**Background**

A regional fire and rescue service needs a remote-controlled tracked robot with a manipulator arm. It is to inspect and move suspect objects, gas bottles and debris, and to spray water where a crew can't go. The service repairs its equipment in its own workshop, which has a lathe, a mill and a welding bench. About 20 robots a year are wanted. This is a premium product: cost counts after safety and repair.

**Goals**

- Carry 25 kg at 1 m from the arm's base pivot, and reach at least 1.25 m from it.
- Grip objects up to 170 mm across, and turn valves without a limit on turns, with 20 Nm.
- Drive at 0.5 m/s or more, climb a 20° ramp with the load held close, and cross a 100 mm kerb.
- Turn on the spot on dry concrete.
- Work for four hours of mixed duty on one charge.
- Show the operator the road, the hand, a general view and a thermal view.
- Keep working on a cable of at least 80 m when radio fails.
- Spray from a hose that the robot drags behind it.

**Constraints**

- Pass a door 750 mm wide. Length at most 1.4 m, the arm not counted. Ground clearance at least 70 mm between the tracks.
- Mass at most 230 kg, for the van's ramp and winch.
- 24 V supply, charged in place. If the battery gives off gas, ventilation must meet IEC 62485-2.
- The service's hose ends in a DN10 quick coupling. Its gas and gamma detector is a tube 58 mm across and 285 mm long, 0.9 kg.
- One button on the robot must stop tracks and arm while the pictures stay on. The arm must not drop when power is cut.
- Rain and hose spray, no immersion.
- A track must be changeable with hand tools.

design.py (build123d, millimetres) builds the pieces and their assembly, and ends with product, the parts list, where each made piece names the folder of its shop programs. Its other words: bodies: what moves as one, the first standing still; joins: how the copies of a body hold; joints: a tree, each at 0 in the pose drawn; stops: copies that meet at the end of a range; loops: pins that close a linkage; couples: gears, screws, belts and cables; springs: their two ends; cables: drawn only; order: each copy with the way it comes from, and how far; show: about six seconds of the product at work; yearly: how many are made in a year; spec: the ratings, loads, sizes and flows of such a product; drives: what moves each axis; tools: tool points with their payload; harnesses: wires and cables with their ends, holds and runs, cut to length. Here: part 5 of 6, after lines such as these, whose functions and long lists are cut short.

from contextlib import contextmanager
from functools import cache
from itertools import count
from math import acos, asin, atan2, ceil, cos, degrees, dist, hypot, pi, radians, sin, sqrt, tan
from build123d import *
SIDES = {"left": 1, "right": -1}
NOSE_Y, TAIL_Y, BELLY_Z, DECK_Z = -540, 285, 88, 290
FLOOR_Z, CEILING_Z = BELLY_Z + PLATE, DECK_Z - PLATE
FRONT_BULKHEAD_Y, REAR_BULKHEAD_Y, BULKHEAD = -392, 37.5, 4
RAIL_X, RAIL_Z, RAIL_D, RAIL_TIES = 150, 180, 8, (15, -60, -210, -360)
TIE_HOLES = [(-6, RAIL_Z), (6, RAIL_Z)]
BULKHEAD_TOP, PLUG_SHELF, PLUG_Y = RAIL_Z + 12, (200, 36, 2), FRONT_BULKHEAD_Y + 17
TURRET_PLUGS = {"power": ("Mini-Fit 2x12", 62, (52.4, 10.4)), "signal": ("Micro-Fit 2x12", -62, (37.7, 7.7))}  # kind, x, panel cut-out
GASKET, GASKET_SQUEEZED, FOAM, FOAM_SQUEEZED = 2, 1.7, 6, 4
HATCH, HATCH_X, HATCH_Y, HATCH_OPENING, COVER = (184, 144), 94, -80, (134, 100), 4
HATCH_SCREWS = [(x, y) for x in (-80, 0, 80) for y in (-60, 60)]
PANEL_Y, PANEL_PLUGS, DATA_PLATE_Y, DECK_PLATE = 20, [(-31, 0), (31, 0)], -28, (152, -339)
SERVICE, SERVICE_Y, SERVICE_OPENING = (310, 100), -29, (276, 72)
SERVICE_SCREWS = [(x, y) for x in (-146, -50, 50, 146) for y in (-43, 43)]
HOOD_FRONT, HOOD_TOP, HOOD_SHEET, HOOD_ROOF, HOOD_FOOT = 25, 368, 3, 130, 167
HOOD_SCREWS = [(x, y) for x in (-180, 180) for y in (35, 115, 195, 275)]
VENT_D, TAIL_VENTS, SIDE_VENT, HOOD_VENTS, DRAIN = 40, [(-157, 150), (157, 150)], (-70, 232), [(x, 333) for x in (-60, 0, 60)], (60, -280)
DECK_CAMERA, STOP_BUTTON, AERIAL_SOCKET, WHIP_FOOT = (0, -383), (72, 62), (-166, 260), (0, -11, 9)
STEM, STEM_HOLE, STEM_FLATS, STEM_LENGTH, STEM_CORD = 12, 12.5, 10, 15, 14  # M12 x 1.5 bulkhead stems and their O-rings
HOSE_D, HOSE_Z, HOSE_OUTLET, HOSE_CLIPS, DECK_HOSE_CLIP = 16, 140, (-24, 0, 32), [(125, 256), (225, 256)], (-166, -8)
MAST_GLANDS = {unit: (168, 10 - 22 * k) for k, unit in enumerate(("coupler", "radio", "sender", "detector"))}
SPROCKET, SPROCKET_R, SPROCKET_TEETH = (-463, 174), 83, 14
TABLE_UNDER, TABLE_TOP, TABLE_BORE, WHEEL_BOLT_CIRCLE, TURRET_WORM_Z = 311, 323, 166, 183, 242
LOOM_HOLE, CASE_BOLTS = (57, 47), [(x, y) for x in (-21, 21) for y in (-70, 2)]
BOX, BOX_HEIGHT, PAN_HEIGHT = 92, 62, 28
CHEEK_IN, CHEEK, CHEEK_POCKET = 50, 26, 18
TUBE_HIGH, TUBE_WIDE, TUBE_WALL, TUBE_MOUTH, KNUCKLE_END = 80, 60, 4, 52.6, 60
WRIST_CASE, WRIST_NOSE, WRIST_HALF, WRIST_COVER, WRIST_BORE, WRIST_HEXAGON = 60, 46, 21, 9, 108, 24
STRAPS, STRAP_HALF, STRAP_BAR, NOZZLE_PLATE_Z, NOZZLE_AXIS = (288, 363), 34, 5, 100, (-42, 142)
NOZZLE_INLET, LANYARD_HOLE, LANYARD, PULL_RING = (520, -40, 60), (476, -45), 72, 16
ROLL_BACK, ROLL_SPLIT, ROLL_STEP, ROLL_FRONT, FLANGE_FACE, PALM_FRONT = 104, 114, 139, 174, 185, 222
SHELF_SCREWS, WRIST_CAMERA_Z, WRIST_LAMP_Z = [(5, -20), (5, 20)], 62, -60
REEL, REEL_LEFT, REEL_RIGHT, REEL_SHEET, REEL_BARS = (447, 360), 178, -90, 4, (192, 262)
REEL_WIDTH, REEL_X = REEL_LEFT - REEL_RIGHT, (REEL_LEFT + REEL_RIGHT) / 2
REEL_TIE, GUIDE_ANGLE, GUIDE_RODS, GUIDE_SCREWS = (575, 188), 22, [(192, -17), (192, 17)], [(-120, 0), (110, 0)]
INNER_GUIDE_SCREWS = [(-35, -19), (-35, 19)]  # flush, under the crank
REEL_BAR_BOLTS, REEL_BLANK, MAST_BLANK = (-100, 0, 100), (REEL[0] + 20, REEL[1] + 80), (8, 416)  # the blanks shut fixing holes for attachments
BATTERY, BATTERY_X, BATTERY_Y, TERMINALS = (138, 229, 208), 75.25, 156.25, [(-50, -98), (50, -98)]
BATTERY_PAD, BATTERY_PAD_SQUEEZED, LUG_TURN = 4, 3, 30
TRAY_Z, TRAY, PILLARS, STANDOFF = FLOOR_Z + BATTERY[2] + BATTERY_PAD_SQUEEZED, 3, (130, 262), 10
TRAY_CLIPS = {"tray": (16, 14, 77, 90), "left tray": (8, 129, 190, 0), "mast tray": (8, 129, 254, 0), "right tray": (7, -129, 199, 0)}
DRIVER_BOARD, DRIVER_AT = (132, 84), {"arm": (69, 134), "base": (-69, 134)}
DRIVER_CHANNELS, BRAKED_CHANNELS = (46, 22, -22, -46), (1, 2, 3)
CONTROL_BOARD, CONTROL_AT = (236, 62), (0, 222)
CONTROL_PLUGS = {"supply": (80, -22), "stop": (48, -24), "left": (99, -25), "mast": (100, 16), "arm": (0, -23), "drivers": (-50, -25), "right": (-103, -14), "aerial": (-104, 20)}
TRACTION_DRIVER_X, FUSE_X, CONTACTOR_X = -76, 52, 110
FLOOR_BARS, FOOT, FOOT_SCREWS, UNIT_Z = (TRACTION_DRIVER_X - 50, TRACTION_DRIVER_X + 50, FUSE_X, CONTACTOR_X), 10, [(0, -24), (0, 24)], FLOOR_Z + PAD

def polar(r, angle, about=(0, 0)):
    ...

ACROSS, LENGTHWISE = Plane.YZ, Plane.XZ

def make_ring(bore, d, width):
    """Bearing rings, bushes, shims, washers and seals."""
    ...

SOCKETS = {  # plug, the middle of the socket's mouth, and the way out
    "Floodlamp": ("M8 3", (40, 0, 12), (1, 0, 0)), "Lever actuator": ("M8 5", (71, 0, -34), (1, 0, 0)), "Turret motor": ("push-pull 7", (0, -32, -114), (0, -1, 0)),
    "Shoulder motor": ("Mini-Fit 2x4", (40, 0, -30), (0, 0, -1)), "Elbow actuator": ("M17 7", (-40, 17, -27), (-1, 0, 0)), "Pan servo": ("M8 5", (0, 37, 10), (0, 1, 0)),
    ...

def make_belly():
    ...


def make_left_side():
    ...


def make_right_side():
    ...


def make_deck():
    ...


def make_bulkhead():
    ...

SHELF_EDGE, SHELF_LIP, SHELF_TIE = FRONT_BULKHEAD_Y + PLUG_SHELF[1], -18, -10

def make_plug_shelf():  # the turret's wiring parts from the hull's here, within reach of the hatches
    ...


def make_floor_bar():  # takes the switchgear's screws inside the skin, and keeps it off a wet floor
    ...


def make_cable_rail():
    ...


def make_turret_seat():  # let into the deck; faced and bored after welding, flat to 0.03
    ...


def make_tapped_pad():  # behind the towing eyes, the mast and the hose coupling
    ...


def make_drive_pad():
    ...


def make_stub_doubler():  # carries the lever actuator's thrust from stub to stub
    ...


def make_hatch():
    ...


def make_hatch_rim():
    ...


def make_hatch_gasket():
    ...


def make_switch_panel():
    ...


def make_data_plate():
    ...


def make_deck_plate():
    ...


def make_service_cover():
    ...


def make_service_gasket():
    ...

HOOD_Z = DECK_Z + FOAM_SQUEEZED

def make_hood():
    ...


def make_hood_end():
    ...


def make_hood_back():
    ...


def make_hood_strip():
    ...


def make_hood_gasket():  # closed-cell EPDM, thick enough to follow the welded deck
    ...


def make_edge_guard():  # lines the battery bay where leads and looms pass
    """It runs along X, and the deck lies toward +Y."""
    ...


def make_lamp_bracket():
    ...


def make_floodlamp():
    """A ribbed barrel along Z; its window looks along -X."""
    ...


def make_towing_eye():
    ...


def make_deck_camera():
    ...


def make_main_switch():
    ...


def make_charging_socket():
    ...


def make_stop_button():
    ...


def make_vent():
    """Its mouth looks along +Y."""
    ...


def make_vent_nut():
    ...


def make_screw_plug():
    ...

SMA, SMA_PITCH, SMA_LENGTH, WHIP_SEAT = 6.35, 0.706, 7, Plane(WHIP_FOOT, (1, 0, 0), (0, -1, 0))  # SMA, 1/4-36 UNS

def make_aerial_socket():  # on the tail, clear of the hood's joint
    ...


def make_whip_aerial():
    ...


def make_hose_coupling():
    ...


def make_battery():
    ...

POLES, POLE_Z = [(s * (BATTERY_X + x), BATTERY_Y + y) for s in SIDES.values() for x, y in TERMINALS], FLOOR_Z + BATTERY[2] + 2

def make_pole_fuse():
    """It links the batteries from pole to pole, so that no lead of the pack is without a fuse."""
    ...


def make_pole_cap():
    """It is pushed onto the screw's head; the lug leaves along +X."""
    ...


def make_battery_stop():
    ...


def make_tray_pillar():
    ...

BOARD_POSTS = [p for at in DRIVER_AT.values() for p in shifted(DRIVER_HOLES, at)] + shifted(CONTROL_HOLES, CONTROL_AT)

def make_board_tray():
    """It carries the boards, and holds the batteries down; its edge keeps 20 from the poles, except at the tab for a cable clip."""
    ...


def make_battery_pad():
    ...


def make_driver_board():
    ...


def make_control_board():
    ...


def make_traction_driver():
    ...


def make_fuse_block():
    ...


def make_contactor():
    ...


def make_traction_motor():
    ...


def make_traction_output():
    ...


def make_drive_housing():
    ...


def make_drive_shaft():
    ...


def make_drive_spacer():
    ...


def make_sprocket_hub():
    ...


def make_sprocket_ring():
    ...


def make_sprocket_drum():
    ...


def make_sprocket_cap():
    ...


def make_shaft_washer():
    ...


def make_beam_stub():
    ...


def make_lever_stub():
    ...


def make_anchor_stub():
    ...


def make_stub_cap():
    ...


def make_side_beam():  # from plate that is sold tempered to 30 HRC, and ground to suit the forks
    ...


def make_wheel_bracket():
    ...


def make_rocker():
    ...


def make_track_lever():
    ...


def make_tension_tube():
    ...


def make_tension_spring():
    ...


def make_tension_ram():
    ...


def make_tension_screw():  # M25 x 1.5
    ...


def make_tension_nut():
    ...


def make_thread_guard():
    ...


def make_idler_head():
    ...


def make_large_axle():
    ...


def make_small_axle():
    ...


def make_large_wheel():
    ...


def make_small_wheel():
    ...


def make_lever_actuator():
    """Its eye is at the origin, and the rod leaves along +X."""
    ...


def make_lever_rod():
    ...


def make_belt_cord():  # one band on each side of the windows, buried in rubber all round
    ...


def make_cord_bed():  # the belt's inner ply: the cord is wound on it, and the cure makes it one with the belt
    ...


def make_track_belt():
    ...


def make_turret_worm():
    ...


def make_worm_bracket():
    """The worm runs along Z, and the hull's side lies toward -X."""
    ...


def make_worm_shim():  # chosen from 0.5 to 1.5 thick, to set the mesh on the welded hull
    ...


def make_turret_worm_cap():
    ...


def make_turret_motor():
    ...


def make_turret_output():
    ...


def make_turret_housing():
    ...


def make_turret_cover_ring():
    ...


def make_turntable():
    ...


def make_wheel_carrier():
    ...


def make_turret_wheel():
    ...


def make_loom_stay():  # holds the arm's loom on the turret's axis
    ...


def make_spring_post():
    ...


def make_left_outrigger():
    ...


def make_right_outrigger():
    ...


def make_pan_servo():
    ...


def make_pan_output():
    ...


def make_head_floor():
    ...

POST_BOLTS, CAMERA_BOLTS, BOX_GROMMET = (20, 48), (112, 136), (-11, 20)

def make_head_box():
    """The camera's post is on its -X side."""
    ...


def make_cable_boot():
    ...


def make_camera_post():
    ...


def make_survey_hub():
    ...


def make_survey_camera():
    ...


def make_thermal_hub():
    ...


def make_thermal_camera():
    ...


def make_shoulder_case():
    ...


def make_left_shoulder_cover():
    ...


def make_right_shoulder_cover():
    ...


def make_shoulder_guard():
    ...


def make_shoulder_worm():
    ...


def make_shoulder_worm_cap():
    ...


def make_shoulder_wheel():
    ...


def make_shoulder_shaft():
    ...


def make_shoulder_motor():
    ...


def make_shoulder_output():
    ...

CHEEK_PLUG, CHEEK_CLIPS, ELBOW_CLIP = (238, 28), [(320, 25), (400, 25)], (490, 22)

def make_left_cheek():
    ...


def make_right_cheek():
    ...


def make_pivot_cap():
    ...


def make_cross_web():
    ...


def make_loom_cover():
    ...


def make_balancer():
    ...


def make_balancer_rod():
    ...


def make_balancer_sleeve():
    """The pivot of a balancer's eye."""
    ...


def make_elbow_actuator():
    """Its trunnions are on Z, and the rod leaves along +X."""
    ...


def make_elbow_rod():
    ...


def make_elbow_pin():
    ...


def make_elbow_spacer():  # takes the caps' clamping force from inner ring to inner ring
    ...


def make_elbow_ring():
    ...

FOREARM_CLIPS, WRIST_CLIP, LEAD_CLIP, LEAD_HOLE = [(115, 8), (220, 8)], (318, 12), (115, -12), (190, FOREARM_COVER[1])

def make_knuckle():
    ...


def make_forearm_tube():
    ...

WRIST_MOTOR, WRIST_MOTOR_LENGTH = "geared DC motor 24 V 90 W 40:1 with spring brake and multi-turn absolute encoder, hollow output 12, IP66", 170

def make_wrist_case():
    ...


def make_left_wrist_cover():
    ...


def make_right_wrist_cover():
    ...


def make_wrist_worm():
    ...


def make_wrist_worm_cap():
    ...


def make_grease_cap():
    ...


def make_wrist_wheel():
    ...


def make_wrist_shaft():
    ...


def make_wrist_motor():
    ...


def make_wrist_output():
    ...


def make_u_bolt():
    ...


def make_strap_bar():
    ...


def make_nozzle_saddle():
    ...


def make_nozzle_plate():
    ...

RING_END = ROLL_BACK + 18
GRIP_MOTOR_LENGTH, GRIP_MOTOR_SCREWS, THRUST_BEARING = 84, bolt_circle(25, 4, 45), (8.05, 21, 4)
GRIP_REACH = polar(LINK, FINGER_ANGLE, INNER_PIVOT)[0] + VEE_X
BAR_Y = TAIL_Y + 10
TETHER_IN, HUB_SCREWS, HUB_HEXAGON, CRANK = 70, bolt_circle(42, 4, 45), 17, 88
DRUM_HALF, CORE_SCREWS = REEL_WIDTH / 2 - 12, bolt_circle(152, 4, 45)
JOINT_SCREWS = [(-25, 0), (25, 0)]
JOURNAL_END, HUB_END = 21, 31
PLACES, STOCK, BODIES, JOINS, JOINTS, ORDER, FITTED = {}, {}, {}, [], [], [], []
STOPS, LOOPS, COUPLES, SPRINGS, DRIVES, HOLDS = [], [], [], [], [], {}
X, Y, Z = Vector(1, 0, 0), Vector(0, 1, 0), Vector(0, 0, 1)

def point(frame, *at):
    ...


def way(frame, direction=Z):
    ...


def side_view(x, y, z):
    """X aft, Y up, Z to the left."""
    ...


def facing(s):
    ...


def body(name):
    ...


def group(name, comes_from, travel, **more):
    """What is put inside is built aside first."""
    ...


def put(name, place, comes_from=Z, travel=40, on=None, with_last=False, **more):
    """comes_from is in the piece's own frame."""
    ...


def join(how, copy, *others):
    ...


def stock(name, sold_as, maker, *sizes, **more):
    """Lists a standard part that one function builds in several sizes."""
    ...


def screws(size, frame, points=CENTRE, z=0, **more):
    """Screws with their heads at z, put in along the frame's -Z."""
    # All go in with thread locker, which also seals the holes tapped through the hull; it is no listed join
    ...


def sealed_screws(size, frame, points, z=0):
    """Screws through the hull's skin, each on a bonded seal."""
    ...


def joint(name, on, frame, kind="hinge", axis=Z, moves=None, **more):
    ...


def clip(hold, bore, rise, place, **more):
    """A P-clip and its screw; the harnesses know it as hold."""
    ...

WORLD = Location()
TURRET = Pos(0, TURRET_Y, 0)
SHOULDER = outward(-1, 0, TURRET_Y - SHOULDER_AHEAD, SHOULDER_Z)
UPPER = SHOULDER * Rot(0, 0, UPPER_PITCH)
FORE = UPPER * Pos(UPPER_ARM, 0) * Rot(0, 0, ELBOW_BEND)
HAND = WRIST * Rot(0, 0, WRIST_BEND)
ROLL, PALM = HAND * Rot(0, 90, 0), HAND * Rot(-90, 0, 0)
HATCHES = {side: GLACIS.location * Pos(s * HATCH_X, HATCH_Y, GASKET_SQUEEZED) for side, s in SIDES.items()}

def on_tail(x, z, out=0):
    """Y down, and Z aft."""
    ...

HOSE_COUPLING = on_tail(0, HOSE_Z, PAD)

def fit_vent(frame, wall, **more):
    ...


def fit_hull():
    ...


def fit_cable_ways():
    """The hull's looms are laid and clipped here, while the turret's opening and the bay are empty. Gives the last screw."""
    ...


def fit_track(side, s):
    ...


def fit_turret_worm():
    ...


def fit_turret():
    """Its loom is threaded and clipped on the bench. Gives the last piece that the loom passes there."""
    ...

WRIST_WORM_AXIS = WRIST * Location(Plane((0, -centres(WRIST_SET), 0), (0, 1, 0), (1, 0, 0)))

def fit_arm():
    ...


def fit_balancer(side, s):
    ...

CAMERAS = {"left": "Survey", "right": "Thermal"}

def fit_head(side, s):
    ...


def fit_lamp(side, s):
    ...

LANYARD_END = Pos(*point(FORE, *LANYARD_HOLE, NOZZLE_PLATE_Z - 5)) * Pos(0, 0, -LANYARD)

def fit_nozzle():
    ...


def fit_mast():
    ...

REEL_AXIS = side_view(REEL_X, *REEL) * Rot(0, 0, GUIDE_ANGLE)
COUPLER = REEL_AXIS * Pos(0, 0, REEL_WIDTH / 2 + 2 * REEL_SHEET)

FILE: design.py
def fit_reel():
    half, middle = REEL_WIDTH / 2, side_view(REEL_X, 0, 0)
    ends = {side: REEL_AXIS * facing(s) * Pos(0, 0, DRUM_HALF) for side, s in SIDES.items()}
    for z in REEL_BARS:
        put("Reel bar", middle * Pos(BAR_Y, z), X)
        screws("ISO4762 M5x25", Pos(REEL_X, BAR_Y + 10, z) * Rot(-90, 0, 0), [(x, 0) for x in REEL_BAR_BOLTS])
    with group("reel", [0, 1, 0], 60):
        with body("reel"):
            put("Reel core", REEL_AXIS)
            put("Tether cable", REEL_AXIS, travel=REEL_WIDTH)  # wound on afterwards
            for side, end in ends.items():
                with group(f"{side} flange", way(end), 20):
                    flange = put("Reel flange", end)
                    put("Reel hub", end, -Z)
                    screws("ISO10642 M4x12", end, HUB_SCREWS, 5)
                screws("ISO10642 M4x16", end, CORE_SCREWS, 5)
        for side, s in SIDES.items():
            inside = REEL_AXIS * facing(s) * Pos(0, 0, half)
            with group(f"{side} reel cheek", way(inside), 40):
                plate = put("Reel cheek", middle * Pos(0, 0, s * (half + REEL_SHEET / 2) - REEL_SHEET / 2))
                join("press", put("Reel bush", inside, -Z), plate)
                if side == "right":
                    drag = join("glue", put("Drag washer", inside, -Z), plate)
            put("Guide arm", inside * Pos(0, 0, REEL_SHEET))
        put("Reel rod", middle * Pos(*REEL_TIE), X)
        for at in GUIDE_RODS:
            put("Guide rod", REEL_AXIS * Pos(*at), X)
        for s in (-1, 1):
            outside = s * (half + 2 * REEL_SHEET)
            screws("ISO7380 M4x8", REEL_AXIS, GUIDE_SCREWS, outside, side=s)
            screws("ISO10642 M4x8", REEL_AXIS, INNER_GUIDE_SCREWS, outside, side=s)
            screws("ISO7380 M5x12", REEL_AXIS, GUIDE_RODS, outside, side=s)
            screws("ISO7380 M4x6", middle, [REEL_BLANK], s * (half + REEL_SHEET), side=s)
    for s in (-1, 1):
        screws("ISO4017 M8x20", middle, [REEL_TIE] + [(BAR_Y, z) for z in REEL_BARS], s * (half + REEL_SHEET), side=s)
    put("Reel coupler", COUPLER)
    put("Reel slip ring", COUPLER, on="reel", with_last=True)
    screws("ISO7380 M4x8", COUPLER, JOINT_SCREWS, 4.5)
    with body("reel"):
        crank = ends["right"] * Rot(0, 0, 90)
        put("Reel crank", crank)
        screws("ISO4026 M5x10", crank * ACROSS.location, [(0, (JOURNAL_END + HUB_END) / 2)], -HUB_HEXAGON / 2 - 10, side=-1)
        put("Crank handle", crank * Pos(CRANK, 0, HUB_END), travel=12)
    joint("reel", "hull", REEL_AXIS, holds_by=[drag, flange])


BOARD_Z = TRAY_Z + STANDOFF


def fit_boards():
    for y in PILLARS:
        put("Tray pillar", Pos(0, y, FLOOR_Z), travel=220)
    sealed_screws("ISO7380 M6x20", Pos(0, 0, BELLY_Z) * Rot(0, 180, 0), [(0, y) for y in PILLARS])
    for s in SIDES.values():
        put("Battery", Pos(s * BATTERY_X, BATTERY_Y, FLOOR_Z), travel=230)
    with group("board tray", [0, 0, 1], 60):
        tray = put("Board tray", Pos(0, 0, TRAY_Z))
        for k, at in enumerate(BOARD_POSTS):
            join("press", put(stock("Stand-off", f"STANDOFF M3x{STANDOFF}", make_ring, 3, 4.2, STANDOFF), Pos(*at, TRAY_Z), -Z, 12, with_last=k > 0), tray)
        for x in (-100, -25, 25, 100):
            join("glue", put("Battery pad", Pos(x, 196, TRAY_Z - BATTERY_PAD), -Z), tray)
    screws("ISO7380 M6x12", WORLD, [(0, y) for y in PILLARS], TRAY_Z + TRAY)
    for hold, (bore, x, y, turn) in TRAY_CLIPS.items():
        clip(hold, bore, 20, Pos(x, y, TRAY_Z + TRAY) * Rot(0, 0, turn))
    for at in DRIVER_AT.values():
        put("Driver board", Pos(*at, BOARD_Z))
    put("Control board", Pos(*CONTROL_AT, BOARD_Z))
    screws("ISO4762 M3x6", WORLD, BOARD_POSTS, BOARD_Z + 1.6)


def fit_poles():
    """The fuse goes on after the tray, so that the pack is open while that is fitted. Gives the last screw."""
    put("Pole fuse", Pos(0, 0, POLE_Z), travel=60)
    inner = screws("ISO4762 M6x12", WORLD, POLES[::2], POLE_Z + 2)
    outer = screws("ISO4762 M6x10", WORLD, POLES[1::2], POLE_Z + 1)
    for at, lug, screw in zip(POLES[::2] + POLES[1::2], (180, 0, LUG_TURN, 180 - LUG_TURN), inner + outer):
        join("press", put("Pole cap", Pos(*at, POLE_Z) * Rot(0, 0, lug), travel=14), screw)
    return outer[-1]


def fit_covers():
    lid = Pos(0, SERVICE_Y, DECK_Z + GASKET_SQUEEZED)
    put("Service gasket", Pos(0, SERVICE_Y, DECK_Z))
    put("Service cover", lid)
    screws("ISO7380 M5x12", lid, SERVICE_SCREWS, COVER)
    put("Hood gasket", Pos(0, 0, DECK_Z), travel=100)
    with group("hood", [0, 0, 1], 80):
        hood = put("Hood", WORLD)
        ends = [join("weld", put(name, Pos(0, y, 0) * LENGTHWISE.location, -Y, 90), hood) for name, y in (("Hood end", HOOD_FRONT + HOOD_SHEET), ("Hood back", TAIL_Y))]
        for at in HOOD_VENTS:
            fit_vent(on_tail(*at), HOOD_SHEET)
        join("glue", put("Hood strip", Pos(0, HOOD_FRONT, 0) * LENGTHWISE.location), ends[0])
        put("Stop button", Pos(*STOP_BUTTON, HOOD_TOP))
    screws("ISO7380 M5x12", WORLD, HOOD_SCREWS, HOOD_Z + HOOD_SHEET)
    put("Whip aerial", on_tail(*AERIAL_SOCKET) * WHIP_SEAT.location)
    for (side, frame), fitting in zip(HATCHES.items(), ("Main switch", "Charging socket")):
        put("Hatch gasket", frame * Pos(0, 0, -GASKET_SQUEEZED), travel=20)
        with group(f"{side} hatch", way(frame), 20):
            hatch, plate = put("Hatch", frame), frame * Pos(0, PANEL_Y, COVER)
            put("Switch panel", plate)
            for at in PANEL_PLUGS:
                put("Screw plug", plate * Pos(*at, 1.5))
            put(fitting, plate * Pos(0, 0, 1.5))
            join("glue", put("Data plate", frame * Pos(0, DATA_PLATE_Y, COVER)), hatch)
            join("glue", put("Hatch rim", frame * Pos(0, 0, COVER)), hatch)
        screws("ISO7380 M5x12", frame, HATCH_SCREWS, COVER)


def fit_bottle():
    upright = Pos(*point(PALM, GRIP_REACH, 0, 0))
    put("Bottle", upright, travel=120, on="palm")
    put("Bottle cap", upright, on="palm", with_last=True)


def on_both_sides(fit):
    for side, s in SIDES.items():
        fit(side, s)


fit_hull()
fit_turret_worm()
fit_reel()
on_both_sides(fit_track)
LAST_FLOOR_CLIP = fit_cable_ways()
LAST_GROMMET = fit_turret()
fit_arm()
on_both_sides(fit_balancer)
on_both_sides(fit_lamp)
on_both_sides(fit_head)
fit_nozzle()
fit_boards()
LAST_POLE_SCREW = fit_poles()
fit_covers()
fit_mast()
fit_bottle()

# ---------------------------------------------------------------- wiring
HARNESSES, CONTROL, DRIVERS = [], "Control board-1", {"arm": "Driver board-1", "base": "Driver board-2"}
CABLE_D = {2: 2.6, 3: 2.9, 4: 3.2, 5: 3.5, 6: 3.8, 7: 4.1}  # thin-walled PTFE cables, by their cores
FUSES, TRACTION_DRIVER, CONTACTOR = (Pos(x, SERVICE_Y, UNIT_Z + top) for x, top in ((FUSE_X, 32), (TRACTION_DRIVER_X, 32), (CONTACTOR_X, 56)))
for side, s in SIDES.items():
    for k, y in enumerate(RAIL_TIES, 1):
        HOLDS[f"{side} rail {k}"] = {"tie": f"Cable rail-{1 + (s < 0)}", "at": [s * RAIL_X, y, RAIL_Z + RAIL_D / 2 + 3], "along": [0, 1, 0]}
HOLDS["plug shelf"] = {"tie": "Plug shelf-1", "at": [0, SHELF_EDGE + 8, BULKHEAD_TOP + SHELF_TIE], "along": [0, 0, 1], "after": LAST_POLE_SCREW}
HOLDS["bulkhead"] = {"tie": "Bulkhead-2", "at": [0, REAR_BULKHEAD_Y - 11, RAIL_Z], "along": [0, 0, 1]}
HOLDS["nose"] = {"tie": "Bulkhead-1", "at": [TIE_HOLES[1][0], FRONT_BULKHEAD_Y - 5, RAIL_Z + 8], "along": [1, 0, 0]}
HOLDS["lamp tie"] = {"tie": "Spot lamp-1", "at": point(HAND, 70, 84, WRIST_LAMP_Z), "along": way(HAND, X)}
HOLDS["camera tie"] = {"tie": "Wrist camera-1", "at": point(HAND, 104, 85.5, WRIST_CAMERA_Z - 12), "along": way(HAND, (-2, 1, 1.7))}
HOLDS["mast breakout"] = {"at": [176, 75, 228], "along": [0, 1, 0]}


def end(copy, frame, at, out, by="lead", **more):
    return {"on": copy, "by": by, "at": point(frame, *at), "out": way(frame, out), **more}


def terminals(copy, frame, x, y, pitch):
    return end(copy, frame, (x, y, 0), Z, "screw", row=[1, 0, 0], pitch=pitch)


def socket(unit, number=1):
    kind, mouth, out = SOCKETS[unit]
    return end(f"{unit}-{number}", PLACES[unit][number - 1], mouth, out, kind, keyed="numbered sleeves")


def header(copy, frame, at, out, row):
    """The solder cups of a sealed unit."""
    return end(copy, frame, at, out, "solder", row=way(frame, row), pitch=2)


def plug(board, number):
    return {"board": board, "ref": f"J{number}", "keyed": "numbered sleeves"}


def control(name):
    return plug(CONTROL, list(CONTROL_PLUGS).index(name) + 1)


def via(frame, *points):
    return [point(frame, *p) for p in points]


def wires(source, unit, *rows, first=1):
    """Each row is net, pin at the source, wire, amps; the unit's pins follow in turn."""
    return [[net, f"{source}.{pin}", f"{unit}.{k}", wire, amps] for k, (net, pin, wire, amps) in enumerate(rows, first)]


def cable(source, unit, *rows, first=1):
    """Each row is net, pin at the source, core, amps; the unit's pins follow in turn."""
    return {"kind": f"{len(rows)}x0.14 white PTFE robot cable", "d": CABLE_D[len(rows)], "from": source, "to": unit,
            "cores": [[net, str(pin), str(k), core, amps] for k, (net, pin, core, amps) in enumerate(rows, first)]}


def camera_cable(source, unit, rail, video, pins, amps, *more, first=1):
    """The picture has a screened core of its own, and the screen is its return."""
    rows = [(rail, "red", amps), ("GND", "black", amps), (video, "yellow", 0.02), ("GND", "grey", 0.02)]
    cores = [(net, pin, colour, load) for (net, colour, load), pin in zip(rows, pins)] + list(more)
    return cable(source, unit, *cores, first=first) | {"kind": f"{len(cores)}x0.14 white PTFE camera robot cable, 75 ohm core screened"}


def onward(feed, source, unit, first=1):
    """The cable that takes the cores of feed on from a plug pair or a slip ring."""
    return feed | {"from": source, "to": unit, "cores": [[net, pin, str(k), core, amps] for k, (net, _, pin, core, amps) in enumerate(feed["cores"], first)]}


def shelf_plugs(out, mate, **more):
    """One half of each plug pair on the shelf. The pairs are of two kinds, and can't be swapped."""
    return {name: end("Plug shelf-1", WORLD, (x, PLUG_Y, BULKHEAD_TOP + 6), out, kind, row=[1, 0, 0], mates=f"{mate}.{name}", **more) for name, (kind, x, _) in TURRET_PLUGS.items()}


def cheek_plug(side, kind, out, mate):
    """One half of the plug pair in a cheek's pocket, where the forearm's wiring parts from the turret's."""
    return end(f"{side.title()} cheek-1", UPPER, (*CHEEK_PLUG, -SIDES[side] * (CHEEK_IN + CHEEK_POCKET / 2)), out, kind, mates=mate)


def harness(name, ends, runs, singles=(), cables=(), after=LAST_POLE_SCREW, threaded=False):
    """A threaded harness is drawn through its glands cable by cable, and gets its housings afterwards."""
    def timed(at):
        """A loom of the hull or the turret is made off with the boards, where it goes on to later pieces."""
        piece = at.get("board") or at.get("on") or at.get("by")
        waits = after in (LAST_FLOOR_CLIP, LAST_GROMMET) and piece in FITTED[FITTED.index(after):FITTED.index(LAST_POLE_SCREW)]
        return {**at, "after": LAST_POLE_SCREW} if waits else at

    if threaded:
        ends = {key: {**at, "fitted_in_place": True} for key, at in ends.items()}
    stops = [stop for run in runs for stop in (run["via"] if isinstance(run, dict) else run) if isinstance(stop, str)]
    HARNESSES.append({"name": name, "after": after, "ends": {key: timed(at) for key, at in ends.items()}, "holds": {stop: timed(HOLDS[stop]) for stop in stops if stop not in ends},
                      "runs": runs, "wires": list(singles), "cables": list(cables)})


def mirrored(s, frame, *points, axis=0):
    return via(frame, *[[v * (s if n == axis else 1) for n, v in enumerate(p)] for p in points])


def wire_supply():
    for name, net, colour, side, length in (("Plus lead", "BATTERY", "red", "left", 94), ("Minus lead", "GND", "black", "right", 220)):
        s = SIDES[side]
        post = end(f"Battery-{1 + (s < 0)}", WORLD, (*POLES[1 + 2 * (s < 0)], POLE_Z), (*polar(1, 90 - s * (90 - LUG_TURN)), 0), "ring M6", row=[0, 0, 1])
        over = via(WORLD, (86, 14, 184)) if s > 0 else via(WORLD, (-60, 14, 212), (10, -2, 205))
        run = ["battery", 70, *mirrored(s, WORLD, (155, 75, 296)), f"{side} bay", 112, *mirrored(s, WORLD, (158, 56, 222), (146, 31, 203)), f"{side} lead", length, *over, "fuses"]
        harness(name, {"battery": post, "fuses": terminals("Fuse block-1", FUSES, 22 * s, 26, 9)}, [{"via": run, "cover": "braid"}],
                wires("battery", "fuses", (net, 1, f"25 mm2 flex {colour}", 60)), after=LAST_FLOOR_CLIP)
    harness("Contactor leads", {"fuses": terminals("Fuse block-1", FUSES, 14, -24, 11), "contactor": terminals("Contactor-1", CONTACTOR, 6, -12, 11)},
            [["fuses", 140, *via(CONTACTOR, (-22, -18, 45)), "contactor"]],
            wires("fuses", "contactor", ("FUSED", 1, "25 mm2 flex red", 60), ("DRIVES", 2, "25 mm2 flex orange", 60)))
    harness("Traction feed", {"fuses": terminals("Fuse block-1", FUSES, -16, -24, 9), "driver": terminals("Traction driver-1", TRACTION_DRIVER, 36, -20, 9)},
            [["fuses", 135, *via(FUSES, (-53, -22, 45)), "driver"]], wires("fuses", "driver", ("TRACTION", 1, "16 mm2 flex red", 40), ("GND", 2, "16 mm2 flex black", 40)))
    for (name, board), x, length, over in zip(DRIVERS.items(), (8, -10), (240, 295), ([(62, 12, 210)], [(-50, 8, 255), (10, -16, 220)])):
        down = via(Pos(DRIVER_AT[name][0], 0, 0), (0, 52, 317), (0, 37, 290)) + via(WORLD, *over)
        harness(f"{name.title()} feed", {"board": plug(board, 5), "fuses": terminals("Fuse block-1", FUSES, x, 13, 5)}, [["board", length, *down, "fuses"]],
                wires("board", "fuses", ("GND", 1, "2.5 mm2 PTFE black", 18), ("VM", 2, "2.5 mm2 PTFE red", 18)))


def wire_traction():
    ends, runs, singles, cables = {}, [["traction 1", 123, "traction 2"]], [], []
    for side, s in SIDES.items():
        ends[f"{side} output"] = end("Traction driver-1", TRACTION_DRIVER, (28 * s, -31, -12), -Y, "screw", row=[1, 0, 0], pitch=5)
        ends[f"{side} motor"] = end(f"Traction motor-{1 + (s < 0)}", side_view(20 * s, *SPROCKET) * Rot(0, 0, -35), (40, 0, 0), X)
        runs += [[f"{side} output", 147 - 7 * s, "traction 1"], ["traction 2", 155 + 5 * s, *via(WORLD, (9 * s, FRONT_BULKHEAD_Y, 130)), f"{side} motor"]]
        route, net = (f"{side} output", f"{side} motor"), side.upper()
        singles += wires(*route, (f"{net} M+", 1, "4 mm2 PTFE red", 20), (f"{net} M-", 2, "4 mm2 PTFE blue", 20))
        cores = [("BRAKE+", "brown", 0.6), ("BRAKE-", "grey", 0.6), ("5V", "red", 0.05), ("0V", "black", 0.05), ("A", "green", 0.02), ("B", "yellow", 0.02)]
        cables.append(cable(*route, *[(f"{net} {name}", k, colour, amps) for k, (name, colour, amps) in enumerate(cores, 3)], first=3))
    harness("Traction", ends, runs, singles, cables, after=LAST_FLOOR_CLIP)


def motor_lines(name, channel, mm2, amps, unit, first=1):
    """Gives single wires and a cable; heavy motor leads lie beside the sensor's cable."""
    wide, route = channel in BRAKED_CHANNELS, (f"{name} plug", unit)
    power = [(f"A{channel}", 1, "red", amps), (f"B{channel}", 3 + wide, "blue", amps)]
    rows = [("+3V3", 4 + wide, "orange", 0.02), ("GND", 5 + wide, "black", 0.02), (f"POS{channel}", 2, "white", 0.01)] * (name != "grip")
    rows += [("VB", 7, "brown", 0.3), (f"BRAKE{channel}", 3, "grey", 0.3)] * (wide and "lever" not in name)
    if mm2 > 1:
        heavy = [(net, pin, f"{mm2} mm2 PTFE {colour}", amps) for (net, pin, _, amps), colour in zip(power, ("white", "grey"))]
        return wires(*route, *heavy, first=first), cable(*route, *rows, first=first + 2)
    return [], cable(*route, *[(net, pin, f"{colour} {mm2} mm2", amps) for net, pin, colour, amps in power], *rows, first=first)


def over_the_elbow(side, loop):
    """From a cheek's plug pair to the first clip on the forearm."""
    z = -38 * SIDES[side]
    return ["plug", 51, f"{side} cheek 1", 82, f"{side} cheek 2", 100, f"{side} elbow", loop, *via(FORE, (15, 85, z), (70, 50, z)), f"{side} forearm"]

def wire_drives():
    """This loom goes from the boards down to the floor, and along it to the plug shelf. Gives its single wires and its cables by name."""
    ends = {"video plug": control("arm"), "turret": socket("Turret motor"), **shelf_plugs(-Z, "Turret loom")}
    runs = [
        ["video plug", 145, *via(WORLD, (0, 185, 350), (0, 130, 335)), "tray"],
        ["tray", 178, *via(WORLD, (0, 46, 321), (0, 39, 288)), "bulkhead", 107, *via(WORLD, (0, 20, 120)), "floor 1", 100, "floor 2", 99, "floor 3", 87, "floor 4"],
        ["right floor", 190, *via(WORLD, (-132, -150, 112), (-126, -85, 150)), "turret"],
        *[["floor 4", 150, [0.6 * x, PLUG_Y + 18, 122], name] for name, (_, x, _) in TURRET_PLUGS.items()],
    ]
    leads, cables = {}, {"camera": camera_cable("video plug", "signal", "+12VL", "VIDEO2", (1, 9, 5, 13), 0.2),
                         "spot": cable("video plug", "signal", ("+12VR", 4, "red", 0.4), ("SPOT", 12, "grey", 0.4), first=5)}
    channels = {"arm": (("elbow", 1.3, 6.3, 180), ("pitch", 0.5, 3.8, 155), ("roll", 0.5, 1.7, 115), ("grip", 0.5, 1.3, 95)),
                "base": (("shoulder", 1.3, 8.3, 95), ("left lever", 0.5, 2.5, 115), ("turret", 0.5, 3.8, 155), ("right lever", 0.5, 2.5, 180))}
    on_shelf = {"shoulder": ("power", 1), "elbow": ("power", 8), "pitch": ("power", 16), "grip": ("power", 23), "roll": ("signal", 17)}  # plug, first pin
    for board, motors in channels.items():
        for k, (name, mm2, amps, length) in enumerate(motors, 1):
            x = DRIVER_AT[board][0] + DRIVER_CHANNELS[k - 1]
            ends[f"{name} plug"] = plug(DRIVERS[board], k)
            runs.append([f"{name} plug", length, *via(WORLD, (0.9 * x, 108, 354), (0.4 * x, 116 + 0.15 * abs(x), 348), (0, 102, 333)), "tray"])
            leads[name], cables[name] = motor_lines(name, k, mm2, amps, *on_shelf.get(name, [name]))
    for k, (side, s) in enumerate(SIDES.items()):
        ends[f"{side} lever"] = socket("Lever actuator", k + 1)
        runs += [["floor 2", 130, *mirrored(s, WORLD, (22, -162, 104)), f"{side} floor", 135, *mirrored(s, WORLD, (140, -177, 128)), f"{side} lever gland"],
                 [f"{side} lever gland", 165, *mirrored(s, WORLD, (240, -190, 165), (240, -185, 205)), f"{side} lever"]]
        head = camera_cable("video plug", "signal", "+12V" + side[0].upper(), f"VIDEO{3 + k}", (2 + k, 10 + k, 6 + k, 14 + k), 1.1, ("HEADS", 8 + 8 * k, "green", 0.01), first=7 + 5 * k)
        cables[f"{side} pan"] = head
    harness("Drives", ends, runs, sum(leads.values(), []), cables.values(), after=LAST_FLOOR_CLIP, threaded=True)
    return leads, cables


def wire_turret(leads, feeds):
    """This loom goes from the plug shelf up the turret's axis, and into both cheeks. It comes off with the turret. Gives its cables by name."""
    ends = {
        **shelf_plugs(Z, "Drives", after=LAST_POLE_SCREW),
        "shoulder": {**socket("Shoulder motor"), "row": [1, 0, 0]},
        "elbow": socket("Elbow actuator"),
        "pitch": cheek_plug("left", "push-pull 7", -X, "Pitch lead.plug"),
        "hand": cheek_plug("right", "push-pull 16", -X, "Hand loom.plug"),
    }
    runs = [
        *[[name, 140, [0.8 * x, PLUG_Y + 4, 240], [0.2 * x, SHELF_EDGE + 4, 232], "plug shelf"] for name, (_, x, _) in TURRET_PLUGS.items()],
        ["plug shelf", 250, *via(TURRET, (12, -110, 140), (30, -60, 122), (12, -12, 152)), "turret axis", 47, "shoulder"],
        ["left cover", 175, *via(UPPER, (112, -8, -76), (135, -12, -60), (170, -20, -40), (208, -24, -29)), "elbow"],
    ]
    for k, (side, s) in enumerate(SIDES.items()):
        grommet_way = mirrored(s, TURRET, (28, -2, 262), (54, 32, 285), (*LOOM_HOLE, TABLE_UNDER), (*LOOM_HOLE, TABLE_TOP))
        ends[f"{side} pan"] = socket("Pan servo", k + 1)
        runs += [
            ["turret axis", 240, *grommet_way, *mirrored(s, TURRET, (68, 49, 339), (100, 50, 342), (123, 43, 354)), f"{side} head",
             205, *mirrored(s, TURRET, (132, 58, 420), (158, 135, 445), (192, 152, 452)), f"{side} pan"],
            ["turret axis", 240, *grommet_way, *mirrored(s, TURRET, (66, 44, 352), (86, 25, 368)), f"{side} post",
             170, *mirrored(s, SHOULDER, (15, -20, -92), (30, 30, -86), axis=2), f"{side} cover",
             135, *mirrored(s, UPPER, (112, -8, -77), (135, -8, -62), (170, 18, -59), axis=2), "pitch" if side == "left" else "hand"],
        ]
    shared = {"camera": ("hand", 1), "spot": ("hand", 5), "roll": ("hand", 7), "grip": ("hand", 14), "shoulder": ("shoulder", 3), "elbow": ("elbow", 3)}  # plug, first pin
    cables = {name: onward(feed, feed["to"], *shared.get(name, [name])) for name, feed in feeds.items() if feed["to"] in TURRET_PLUGS}
    singles = [[net, pin, f"{name}.{k}", wire, amps] for name, pair in leads.items() for k, (net, _, pin, wire, amps) in enumerate(pair, 1)]
    harness("Turret loom", ends, runs, singles, cables.values(), after=LAST_GROMMET, threaded=True)
    return cables


def wire_forearm(feeds):
    harness("Pitch lead", {"plug": cheek_plug("left", "push-pull 7", X, "Turret loom.pitch"), "pitch": end("Wrist motor-1", WRIST_WORM_AXIS, (0, 0, -WRIST_CASE - WRIST_MOTOR_LENGTH), -Z)},
            [over_the_elbow("left", 305) + [125, HOLDS["forearm cover"]["at"], *via(FORE, (*LEAD_HOLE, 4 - TUBE_WIDE / 2)), "pitch"]],
            cables=[onward(feeds["pitch"], "plug", "pitch")], threaded=True)
    ends = {"plug": cheek_plug("right", "push-pull 16", X, "Turret loom.hand"), "roll": socket("Roll motor"), "camera": socket("Wrist camera"), "spot": socket("Spot lamp"),
            "grip": end("Slip ring-1", ROLL, (0, 12, ROLL_BACK + 3), Y)}
    runs = [
        over_the_elbow("right", 285) + [108, "mid forearm", 105, "wrist", 330, *via(HAND, (-25, 20, 82)), "hand", 155, *via(HAND, (129, 0, 51), (157, 30, 37), (165, 52, 14)), "shelf"],
        ["shelf", 110, *via(HAND, (114, 62, -12), (96, 80, -46)), "lamp tie", 160, *via(HAND, (20, 96, -64), (-40, 94, -64)), "roll"],
        ["shelf", 72, *via(HAND, (114, 51, 0), (107, 38, 0)), "grip"],
        ["shelf", 80, *via(HAND, (120, 62, 14)), "camera tie", 120, *via(HAND, (66, 86, 82), (42, 68, 78)), "camera"],
        ["lamp tie", 140, *via(HAND, (10, 92, -60), (-28, 80, -60)), "spot"],
    ]
    harness("Hand loom", ends, runs, cables=[onward(feeds[unit], "plug", unit) for unit in ends if unit != "plug"])


def wire_slip_rings(feeds):
    back = PALM_FRONT - 6 - GRIP_MOTOR_LENGTH
    harness("Grip motor", {"ring": end("Slip ring rotor-1", ROLL, (0, 0, RING_END), Z), "motor": end("Grip motor-1", ROLL, (0, 0, back), -Z, "solder", row=[1, 0, 0], pitch=5)},
            [["ring", 80, *via(ROLL, (2, 0, RING_END + 3), *[(*polar(12, angle), (RING_END + back) / 2) for angle in (20, 90, 160, 230, 280)]), "motor"]],
            wires("ring", "motor", ("A4", 1, "AWG24 flex red", 1.3), ("B4", 2, "AWG24 flex blue", 1.3)), after="Rotor driver-1")
    harness("Tether", {"tether": end("Tether cable-1", REEL_AXIS, (80, 0, TETHER_IN), -X), "ring": header("Reel slip ring-1", COUPLER, (0, 0, 12), -Z, Y)},
            [["tether", 190, *via(REEL_AXIS, (55, 0, TETHER_IN - 14), (20, 0, TETHER_IN - 20), (0, 0, TETHER_IN + 10), (0, 0, DRUM_HALF)), "ring"]],
            wires("tether", "ring", ("LINE A", 1, "AWG24 flex white", 0.05), ("LINE B", 2, "AWG24 flex blue", 0.05)), after="@left flange")
    for k, (side, s) in enumerate(SIDES.items()):
        box, hub = PLACES["Head box"][k], f"{CAMERAS[side]} hub"
        harness(f"{side.title()} camera", {"ring": end(f"Pan output-{k + 1}", box, (0, 0, -3), Z), "camera": socket(hub)},
                [["ring", 165, *via(box, (-3, -12, 18), (BOX_GROMMET[0], -BOX / 2, BOX_GROMMET[1]), (-20, -70, 34), (-31, -62, 62)), "camera"]],
                cables=[onward(feeds[f"{side} pan"], "ring", "camera")], after=f"{hub}-1", threaded=True)


def can_cable(source, unit, pin):
    return cable(source, unit, ("CANH", pin, "yellow", 0.05), ("CANL", pin + 1, "green", 0.05)) | {"kind": "2x0.14 white PTFE twisted pair cable"}


def lamp_cable(side):
    return cable(side, "lamp", ("VLAMP", 1, "orange", 0.4), ("LAMP" + side[0].upper(), 2, "grey", 0.4)) | {"kind": "2x0.34 white PTFE robot cable", "d": 3.5}


def lamp_run(side, s):
    lamp = socket("Floodlamp", 1 + (s < 0))
    return lamp, [f"{side} rail 2", 140, [s * 160, -98, 220], f"{side} lamp gland", 105, [s * 169, -97, 336], [s * 192, -93, 342], "lamp"]


def wire_controls():
    lamp, to_lamp = lamp_run("left", 1)
    switch, inlet = (end(f"{name}-1", frame, (0, PANEL_Y, COVER - 12.5), -Z, "solder", row=[1, 0, 0], pitch=5) for name, frame in zip(("Main switch", "Charging socket"), HATCHES.values()))
    harness("Left loom",
            {"supply": control("supply"), "left": control("left"), "lamp": lamp, "switch": switch, "socket": inlet,
             "coil": terminals("Contactor-1", CONTACTOR, 6, 12, 6), "camera": end("Deck camera-1", Pos(*DECK_CAMERA, DECK_Z), (0, 0, -STEM_LENGTH), -Z),
             "fuses": end("Fuse block-1", FUSES, (10, -33, -12), -Y, "screw", row=[1, 0, 0], pitch=5)},
            [["supply", 70, [95, 200, 352], "left tray"], ["left", 46, [108, 198, 338], "left tray"],
             ["left tray", 290, [151, 195, 305], [156, 160, 240], [153, 70, 195], "left rail 1"],
             ["left rail 1", 77, "left rail 2", 152, "left rail 3", 152, "left rail 4", 170, [110, -401, 200], "nose"],
             ["left rail 1", 68, [128, -14, 188], "coil"], ["left rail 2", 175, [120, -110, 170], [70, -95, 132], "fuses"], to_lamp,
             ["left rail 4", 180, [135, -410, 215], [100, -432, 228], "switch"], ["nose", 130, [-30, -400, 215], [-5, -387, 250], "camera"],
             ["nose", 190, [-70, -405, 205], [-92, -432, 228], "socket"]],
            [["CONTROL", "fuses.1", "switch.1", "AWG18 PTFE red", 4], ["+24V", "switch.2", "supply.1", "AWG18 PTFE orange", 4], ["GND", "fuses.2", "supply.3", "AWG18 PTFE black", 4]],
            [cable("fuses", "socket", ("CHARGE", 3, "red", 8), ("GND", 4, "black", 8)) | {"kind": "2x1.5 white PTFE cable", "d": 4.5},
             cable("supply", "coil", ("STOP", 2, "violet", 0.2), ("COIL", 4, "grey", 0.2)), lamp_cable("left"),
             camera_cable("left", "camera", "+12VM", "VIDEO1", (3, 4, 5, 6), 0.2)], after=LAST_FLOOR_CLIP, threaded=True)
    lamp, to_lamp = lamp_run("right", -1)
    harness("Right loom", {"right": control("right"), "lamp": lamp, "driver": terminals("Traction driver-1", TRACTION_DRIVER, -30, 10, 4)},
            [["right", 42, [-110, 208, 338], "right tray", 295, [-151, 203, 305], [-156, 160, 240], [-153, 70, 195], "right rail 1", 77, "right rail 2"],
             ["right rail 1", 92, [-118, -16, 176], "driver"], to_lamp],
            cables=[lamp_cable("right"), can_cable("right", "driver", 3)], after=LAST_FLOOR_CLIP, threaded=True)
    harness("CAN", {"control": control("drivers"), **{name: plug(board, 6) for name, board in DRIVERS.items()}},
            [["control", 55, [-42, 184, 340], "base", 160, [-15, 172, 335], [35, 182, 322], [90, 172, 337], "arm"]],
            cables=[can_cable("control", "base", 1), can_cable("base", "arm", 3)])
    harness("Stop button", {"control": control("stop"), "button": end("Stop button-1", Pos(*STOP_BUTTON, HOOD_TOP), (0, 0, -18), -Z, "solder", row=[1, 0, 0], pitch=5)},
            [["control", 210, [55, 185, 342], [90, 150, 333], [69, 110, 330], [70, 72, 332], "button"]],
            wires("control", "button", ("VSTOP", 1, "AWG22 PTFE orange", 0.2), ("STOP", 2, "AWG22 PTFE violet", 0.2)))
    harness("Aerial", {"control": {**control("aerial"), "exit": [-1, 0, 0]}, "whip": end("Aerial socket-1", on_tail(*AERIAL_SOCKET), (0, 0, -STEM_LENGTH), -Z)},
            [["control", 140, [-145, 236, 316], [-156, 228, 285], [-164, 245, 262], "whip"]], cables=[{"kind": "coax", "d": 1.13, "from": "control", "to": "whip"}])


def wire_mast():
    ends = {"control": control("mast"), "detector": socket("Detector"), "sender": socket("Video sender"), "radio": socket("Radio"), "coupler": socket("Reel coupler")}
    for unit in ("detector", "sender", "radio"):
        ends[unit]["after"] = "Radio-1"
    runs = [["control", 165, [88, 234, 355], [62, 240, 348], [66, 264, 333], "mast tray", 275, [151, 262, 305], [157, 235, 255], [170, 170, 232], "mast breakout"],
            *[["mast breakout", 130 - y, [172, y + 25, 238], f"{unit} gland"] for unit, (_, y) in MAST_GLANDS.items()],
            ["detector gland", 225, [190, 10, 385], "detector"], ["sender gland", 365, [155, 50, 420], [118, 150, 525], "sender"],
            ["radio gland", 350, [172, 50, 405], [180, 170, 448], "radio clip", 220, [200, 292, 490], "radio"],
            ["coupler gland", 310, [176, 65, 385], [180, 170, 422], "coupler clip"],
            {"via": ["coupler clip", 180, [188, 300, 442], [202, 360, 446], "coupler"], "cover": "conduit 7"}]
    cables = [camera_cable("control", "sender", "+12VM", "VIDEOA", (1, 10, 5, 14), 0.5),
              camera_cable("control", "coupler", "+12VM", "VIDEOB", (2, 11, 6, 15), 0.2, ("CANH", 7, "white", 0.03), ("CANL", 16, "blue", 0.03))]
    for k, (unit, amps) in enumerate((("radio", 0.4), ("detector", 0.2))):
        rows = ("+12VM", 3 + k, "red", amps), ("GND", 12 + k, "black", amps), ("CANH", 8 + k, "white", 0.03), ("CANL", 17 + k, "blue", 0.03)
        cables.append(cable("control", unit, *rows) | {"kind": "4x0.14 white PTFE twisted pair cable"})
    harness("Mast", ends, runs, cables=cables, threaded=True)


wire_supply()
wire_traction()
ARM_FEEDS = wire_turret(*wire_drives())
wire_forearm(ARM_FEEDS)
wire_slip_rings(ARM_FEEDS)
wire_controls()
wire_mast()

# The nozzle's hose hangs along the arm, lies in one and a half loose turns round the turret, and is clipped along the right side to the tail; its valve is at the pump.
HOSE_LINE = [("forearm", FORE * Pos(0, *NOZZLE_AXIS), NOZZLE_INLET, -Y), ("forearm", FORE, (470, -122, 196), (-8, 0, -1)), ("forearm", FORE, (340, -110, 150), (-6, 1, -4)),
             ("forearm", FORE, (255, -85, 75), (-4, 1.5, -2)), ("forearm", FORE, (170, -56, 52), -X),
             ("upper arm", UPPER, (420, -76, 75), -X), ("upper arm", UPPER, (260, -105, 90), (-6, -1, 1)), ("upper arm", UPPER, (110, -110, 108), (-6, 1, 1))]
HOSE_LINE += [("turret" if angle < 360 else "hull", TURRET * Rot(0, 0, angle), (146, 0, 355 - angle / 14), Y) for angle in range(-110, 450, 50)]
HOSE_LINE += [("hull", WORLD, at, along) for at, along in (
    ((-115, -68, 312), (-8, 1, 0)), (HOLDS["hose 1"]["at"], Y), ((-201, 55, 300), (-1, 8, -4)), (HOLDS["hose 2"]["at"], Y), (HOLDS["hose 3"]["at"], Y),
    ((-198, 305, 225), (1, 3, -5)), ((-120, 329, 148), (4, 0, -1)))]
HOSE_LINE += [("hull", HOSE_COUPLING, HOSE_OUTLET, X)]
LANYARD_LINE = [("forearm", FORE, (*LANYARD_HOLE, NOZZLE_PLATE_Z + 5), -Z), ("forearm", LANYARD_END, (0, 0, LANYARD - 8), -Z), ("forearm", LANYARD_END, (0, 0, 0), -Z)]
LINES = [{"d": d, "finish": finish, "through": [[on, point(frame, *at), way(frame, along)] for on, frame, at, along in line]}
         for d, finish, line in ((HOSE_D, "black rubber", HOSE_LINE), (2, "#7a5a38 plastic", LANYARD_LINE))]

if __name__ == "__main__":
    assembly = Compound(children=[
        *[place * make_belly() for place in PLACES["Belly"]],  # Belly
        *[place * make_left_side() for place in PLACES["Left side"]],  # Left side
        *[place * make_right_side() for place in PLACES["Right side"]],  # Right side
        *[place * make_deck() for place in PLACES["Deck"]],  # Deck
        *[place * make_bulkhead() for place in PLACES["Bulkhead"]],  # Bulkhead
        *[place * make_plug_shelf() for place in PLACES["Plug shelf"]],  # Plug shelf
        *[place * make_floor_bar() for place in PLACES["Floor bar"]],  # Floor bar
        *[place * make_cable_rail() for place in PLACES["Cable rail"]],  # Cable rail
        *[place * make_turret_seat() for place in PLACES["Turret seat"]],  # Turret seat
        *[place * make_tapped_pad() for place in PLACES["Tapped pad"]],  # Tapped pad
        *[place * make_drive_pad() for place in PLACES["Drive pad"]],  # Drive pad
        *[place * make_stub_doubler() for place in PLACES["Stub doubler"]],  # Stub doubler
        *[place * make_hatch() for place in PLACES["Hatch"]],  # Hatch
        *[place * make_hatch_rim() for place in PLACES["Hatch rim"]],  # Hatch rim
        *[place * make_hatch_gasket() for place in PLACES["Hatch gasket"]],  # Hatch gasket
        *[place * make_switch_panel() for place in PLACES["Switch panel"]],  # Switch panel
        *[place * make_data_plate() for place in PLACES["Data plate"]],  # Data plate
        *[place * make_deck_plate() for place in PLACES["Deck plate"]],  # Deck plate
        *[place * make_service_cover() for place in PLACES["Service cover"]],  # Service cover
        *[place * make_service_gasket() for place in PLACES["Service gasket"]],  # Service gasket
        *[place * make_hood() for place in PLACES["Hood"]],  # Hood
        *[place * make_hood_end() for place in PLACES["Hood end"]],  # Hood end
        *[place * make_hood_back() for place in PLACES["Hood back"]],  # Hood back
        *[place * make_hood_strip() for place in PLACES["Hood strip"]],  # Hood strip
        *[place * make_hood_gasket() for place in PLACES["Hood gasket"]],  # Hood gasket
        *[place * make_edge_guard() for place in PLACES["Edge guard"]],  # Edge guard
        *[place * make_lamp_bracket() for place in PLACES["Lamp bracket"]],  # Lamp bracket
        *[place * make_floodlamp() for place in PLACES["Floodlamp"]],  # Floodlamp
        *[place * make_towing_eye() for place in PLACES["Towing eye"]],  # Towing eye
        *[place * make_deck_camera() for place in PLACES["Deck camera"]],  # Deck camera
        *[place * make_main_switch() for place in PLACES["Main switch"]],  # Main switch
        *[place * make_charging_socket() for place in PLACES["Charging socket"]],  # Charging socket
        *[place * make_stop_button() for place in PLACES["Stop button"]],  # Stop button
        *[place * make_vent() for place in PLACES["Vent"]],  # Vent
        *[place * make_vent_nut() for place in PLACES["Vent nut"]],  # Vent nut
        *[place * make_screw_plug() for place in PLACES["Screw plug"]],  # Screw plug
        *[place * make_aerial_socket() for place in PLACES["Aerial socket"]],  # Aerial socket
        *[place * make_whip_aerial() for place in PLACES["Whip aerial"]],  # Whip aerial
        *[place * make_hose_coupling() for place in PLACES["Hose coupling"]],  # Hose coupling
        *[place * make_battery() for place in PLACES["Battery"]],  # Battery
        *[place * make_pole_fuse() for place in PLACES["Pole fuse"]],  # Pole fuse
        *[place * make_pole_cap() for place in PLACES["Pole cap"]],  # Pole cap
        *[place * make_battery_stop() for place in PLACES["Battery stop"]],  # Battery stop
        *[place * make_tray_pillar() for place in PLACES["Tray pillar"]],  # Tray pillar
        *[place * make_board_tray() for place in PLACES["Board tray"]],  # Board tray
        *[place * make_battery_pad() for place in PLACES["Battery pad"]],  # Battery pad
        *[place * make_driver_board() for place in PLACES["Driver board"]],  # Driver board
        *[place * make_control_board() for place in PLACES["Control board"]],  # Control board
        *[place * make_traction_driver() for place in PLACES["Traction driver"]],  # Traction driver
        *[place * make_fuse_block() for place in PLACES["Fuse block"]],  # Fuse block
        *[place * make_contactor() for place in PLACES["Contactor"]],  # Contactor
        *[place * make_traction_motor() for place in PLACES["Traction motor"]],  # Traction motor
        *[place * make_traction_output() for place in PLACES["Traction output"]],  # Traction output
        *[place * make_drive_housing() for place in PLACES["Drive housing"]],  # Drive housing
        *[place * make_drive_shaft() for place in PLACES["Drive shaft"]],  # Drive shaft
        *[place * make_drive_spacer() for place in PLACES["Drive spacer"]],  # Drive spacer
        *[place * make_sprocket_hub() for place in PLACES["Sprocket hub"]],  # Sprocket hub
        *[place * make_sprocket_ring() for place in PLACES["Sprocket ring"]],  # Sprocket ring
        *[place * make_sprocket_drum() for place in PLACES["Sprocket drum"]],  # Sprocket drum
        *[place * make_sprocket_cap() for place in PLACES["Sprocket cap"]],  # Sprocket cap
        *[place * make_shaft_washer() for place in PLACES["Shaft washer"]],  # Shaft washer
        *[place * make_beam_stub() for place in PLACES["Beam stub"]],  # Beam stub
        *[place * make_lever_stub() for place in PLACES["Lever stub"]],  # Lever stub
        *[place * make_anchor_stub() for place in PLACES["Anchor stub"]],  # Anchor stub
        *[place * make_stub_cap() for place in PLACES["Stub cap"]],  # Stub cap
        *[place * make_side_beam() for place in PLACES["Side beam"]],  # Side beam
        *[place * make_wheel_bracket() for place in PLACES["Wheel bracket"]],  # Wheel bracket
        *[place * make_rocker() for place in PLACES["Rocker"]],  # Rocker
        *[place * make_track_lever() for place in PLACES["Track lever"]],  # Track lever
        *[place * make_tension_tube() for place in PLACES["Tension tube"]],  # Tension tube
        *[place * make_tension_spring() for place in PLACES["Tension spring"]],  # Tension spring
        *[place * make_tension_ram() for place in PLACES["Tension ram"]],  # Tension ram
        *[place * make_tension_screw() for place in PLACES["Tension screw"]],  # Tension screw
        *[place * make_tension_nut() for place in PLACES["Tension nut"]],  # Tension nut
        *[place * make_thread_guard() for place in PLACES["Thread guard"]],  # Thread guard
        *[place * make_idler_head() for place in PLACES["Idler head"]],  # Idler head
        *[place * make_large_axle() for place in PLACES["Large axle"]],  # Large axle
        *[place * make_small_axle() for place in PLACES["Small axle"]],  # Small axle
        *[place * make_large_wheel() for place in PLACES["Large wheel"]],  # Large wheel
        *[place * make_small_wheel() for place in PLACES["Small wheel"]],  # Small wheel
        *[place * make_lever_actuator() for place in PLACES["Lever actuator"]],  # Lever actuator
        *[place * make_lever_rod() for place in PLACES["Lever rod"]],  # Lever rod
        *[place * make_belt_cord() for place in PLACES["Belt cord"]],  # Belt cord
        *[place * make_cord_bed() for place in PLACES["Cord bed"]],  # Cord bed
        *[place * make_track_belt() for place in PLACES["Track belt"]],  # Track belt
        *[place * make_turret_worm() for place in PLACES["Turret worm"]],  # Turret worm
        *[place * make_worm_bracket() for place in PLACES["Worm bracket"]],  # Worm bracket
        *[place * make_worm_shim() for place in PLACES["Worm shim"]],  # Worm shim
        *[place * make_turret_worm_cap() for place in PLACES["Turret worm cap"]],  # Turret worm cap
        *[place * make_turret_motor() for place in PLACES["Turret motor"]],  # Turret motor
        *[place * make_turret_output() for place in PLACES["Turret output"]],  # Turret output
        *[place * make_turret_housing() for place in PLACES["Turret housing"]],  # Turret housing
        *[place * make_turret_cover_ring() for place in PLACES["Turret cover ring"]],  # Turret cover ring
        *[place * make_turntable() for place in PLACES["Turntable"]],  # Turntable
        *[place * make_wheel_carrier() for place in PLACES["Wheel carrier"]],  # Wheel carrier
        *[place * make_turret_wheel() for place in PLACES["Turret wheel"]],  # Turret wheel
        *[place * make_loom_stay() for place in PLACES["Loom stay"]],  # Loom stay
        *[place * make_spring_post() for place in PLACES["Spring post"]],  # Spring post
        *[place * make_left_outrigger() for place in PLACES["Left outrigger"]],  # Left outrigger
        *[place * make_right_outrigger() for place in PLACES["Right outrigger"]],  # Right outrigger
        *[place * make_pan_servo() for place in PLACES["Pan servo"]],  # Pan servo
        *[place * make_pan_output() for place in PLACES["Pan output"]],  # Pan output
        *[place * make_head_floor() for place in PLACES["Head floor"]],  # Head floor
        *[place * make_head_box() for place in PLACES["Head box"]],  # Head box
        *[place * make_cable_boot() for place in PLACES["Cable boot"]],  # Cable boot
        *[place * make_camera_post() for place in PLACES["Camera post"]],  # Camera post
        *[place * make_survey_hub() for place in PLACES["Survey hub"]],  # Survey hub
        *[place * make_survey_camera() for place in PLACES["Survey camera"]],  # Survey camera
        *[place * make_thermal_hub() for place in PLACES["Thermal hub"]],  # Thermal hub
        *[place * make_thermal_camera() for place in PLACES["Thermal camera"]],  # Thermal camera
        *[place * make_shoulder_case() for place in PLACES["Shoulder case"]],  # Shoulder case
        *[place * make_left_shoulder_cover() for place in PLACES["Left shoulder cover"]],  # Left shoulder cover
        *[place * make_right_shoulder_cover() for place in PLACES["Right shoulder cover"]],  # Right shoulder cover
        *[place * make_shoulder_guard() for place in PLACES["Shoulder guard"]],  # Shoulder guard
        *[place * make_shoulder_worm() for place in PLACES["Shoulder worm"]],  # Shoulder worm
        *[place * make_shoulder_worm_cap() for place in PLACES["Shoulder worm cap"]],  # Shoulder worm cap
        *[place * make_shoulder_wheel() for place in PLACES["Shoulder wheel"]],  # Shoulder wheel
        *[place * make_shoulder_shaft() for place in PLACES["Shoulder shaft"]],  # Shoulder shaft
        *[place * make_shoulder_motor() for place in PLACES["Shoulder motor"]],  # Shoulder motor
        *[place * make_shoulder_output() for place in PLACES["Shoulder output"]],  # Shoulder output
        *[place * make_left_cheek() for place in PLACES["Left cheek"]],  # Left cheek
        *[place * make_right_cheek() for place in PLACES["Right cheek"]],  # Right cheek
        *[place * make_pivot_cap() for place in PLACES["Pivot cap"]],  # Pivot cap
        *[place * make_cross_web() for place in PLACES["Cross web"]],  # Cross web
        *[place * make_loom_cover() for place in PLACES["Loom cover"]],  # Loom cover
        *[place * make_balancer() for place in PLACES["Balancer"]],  # Balancer
        *[place * make_balancer_rod() for place in PLACES["Balancer rod"]],  # Balancer rod
        *[place * make_balancer_sleeve() for place in PLACES["Balancer sleeve"]],  # Balancer sleeve
        *[place * make_elbow_actuator() for place in PLACES["Elbow actuator"]],  # Elbow actuator
        *[place * make_elbow_rod() for place in PLACES["Elbow rod"]],  # Elbow rod
        *[place * make_elbow_pin() for place in PLACES["Elbow pin"]],  # Elbow pin
        *[place * make_elbow_spacer() for place in PLACES["Elbow spacer"]],  # Elbow spacer
        *[place * make_elbow_ring() for place in PLACES["Elbow ring"]],  # Elbow ring
        *[place * make_knuckle() for place in PLACES["Knuckle"]],  # Knuckle
        *[place * make_forearm_tube() for place in PLACES["Forearm tube"]],  # Forearm tube
        *[place * make_wrist_case() for place in PLACES["Wrist case"]],  # Wrist case
        *[place * make_left_wrist_cover() for place in PLACES["Left wrist cover"]],  # Left wrist cover
        *[place * make_right_wrist_cover() for place in PLACES["Right wrist cover"]],  # Right wrist cover
        *[place * make_wrist_worm() for place in PLACES["Wrist worm"]],  # Wrist worm
        *[place * make_wrist_worm_cap() for place in PLACES["Wrist worm cap"]],  # Wrist worm cap
        *[place * make_grease_cap() for place in PLACES["Grease cap"]],  # Grease cap
        *[place * make_wrist_wheel() for place in PLACES["Wrist wheel"]],  # Wrist wheel
        *[place * make_wrist_shaft() for place in PLACES["Wrist shaft"]],  # Wrist shaft
        *[place * make_wrist_motor() for place in PLACES["Wrist motor"]],  # Wrist motor
        *[place * make_wrist_output() for place in PLACES["Wrist output"]],  # Wrist output
        *[place * make_u_bolt() for place in PLACES["U-bolt"]],  # U-bolt
        *[place * make_strap_bar() for place in PLACES["Strap bar"]],  # Strap bar
        *[place * make_nozzle_saddle() for place in PLACES["Nozzle saddle"]],  # Nozzle saddle
        *[place * make_nozzle_plate() for place in PLACES["Nozzle plate"]],  # Nozzle plate
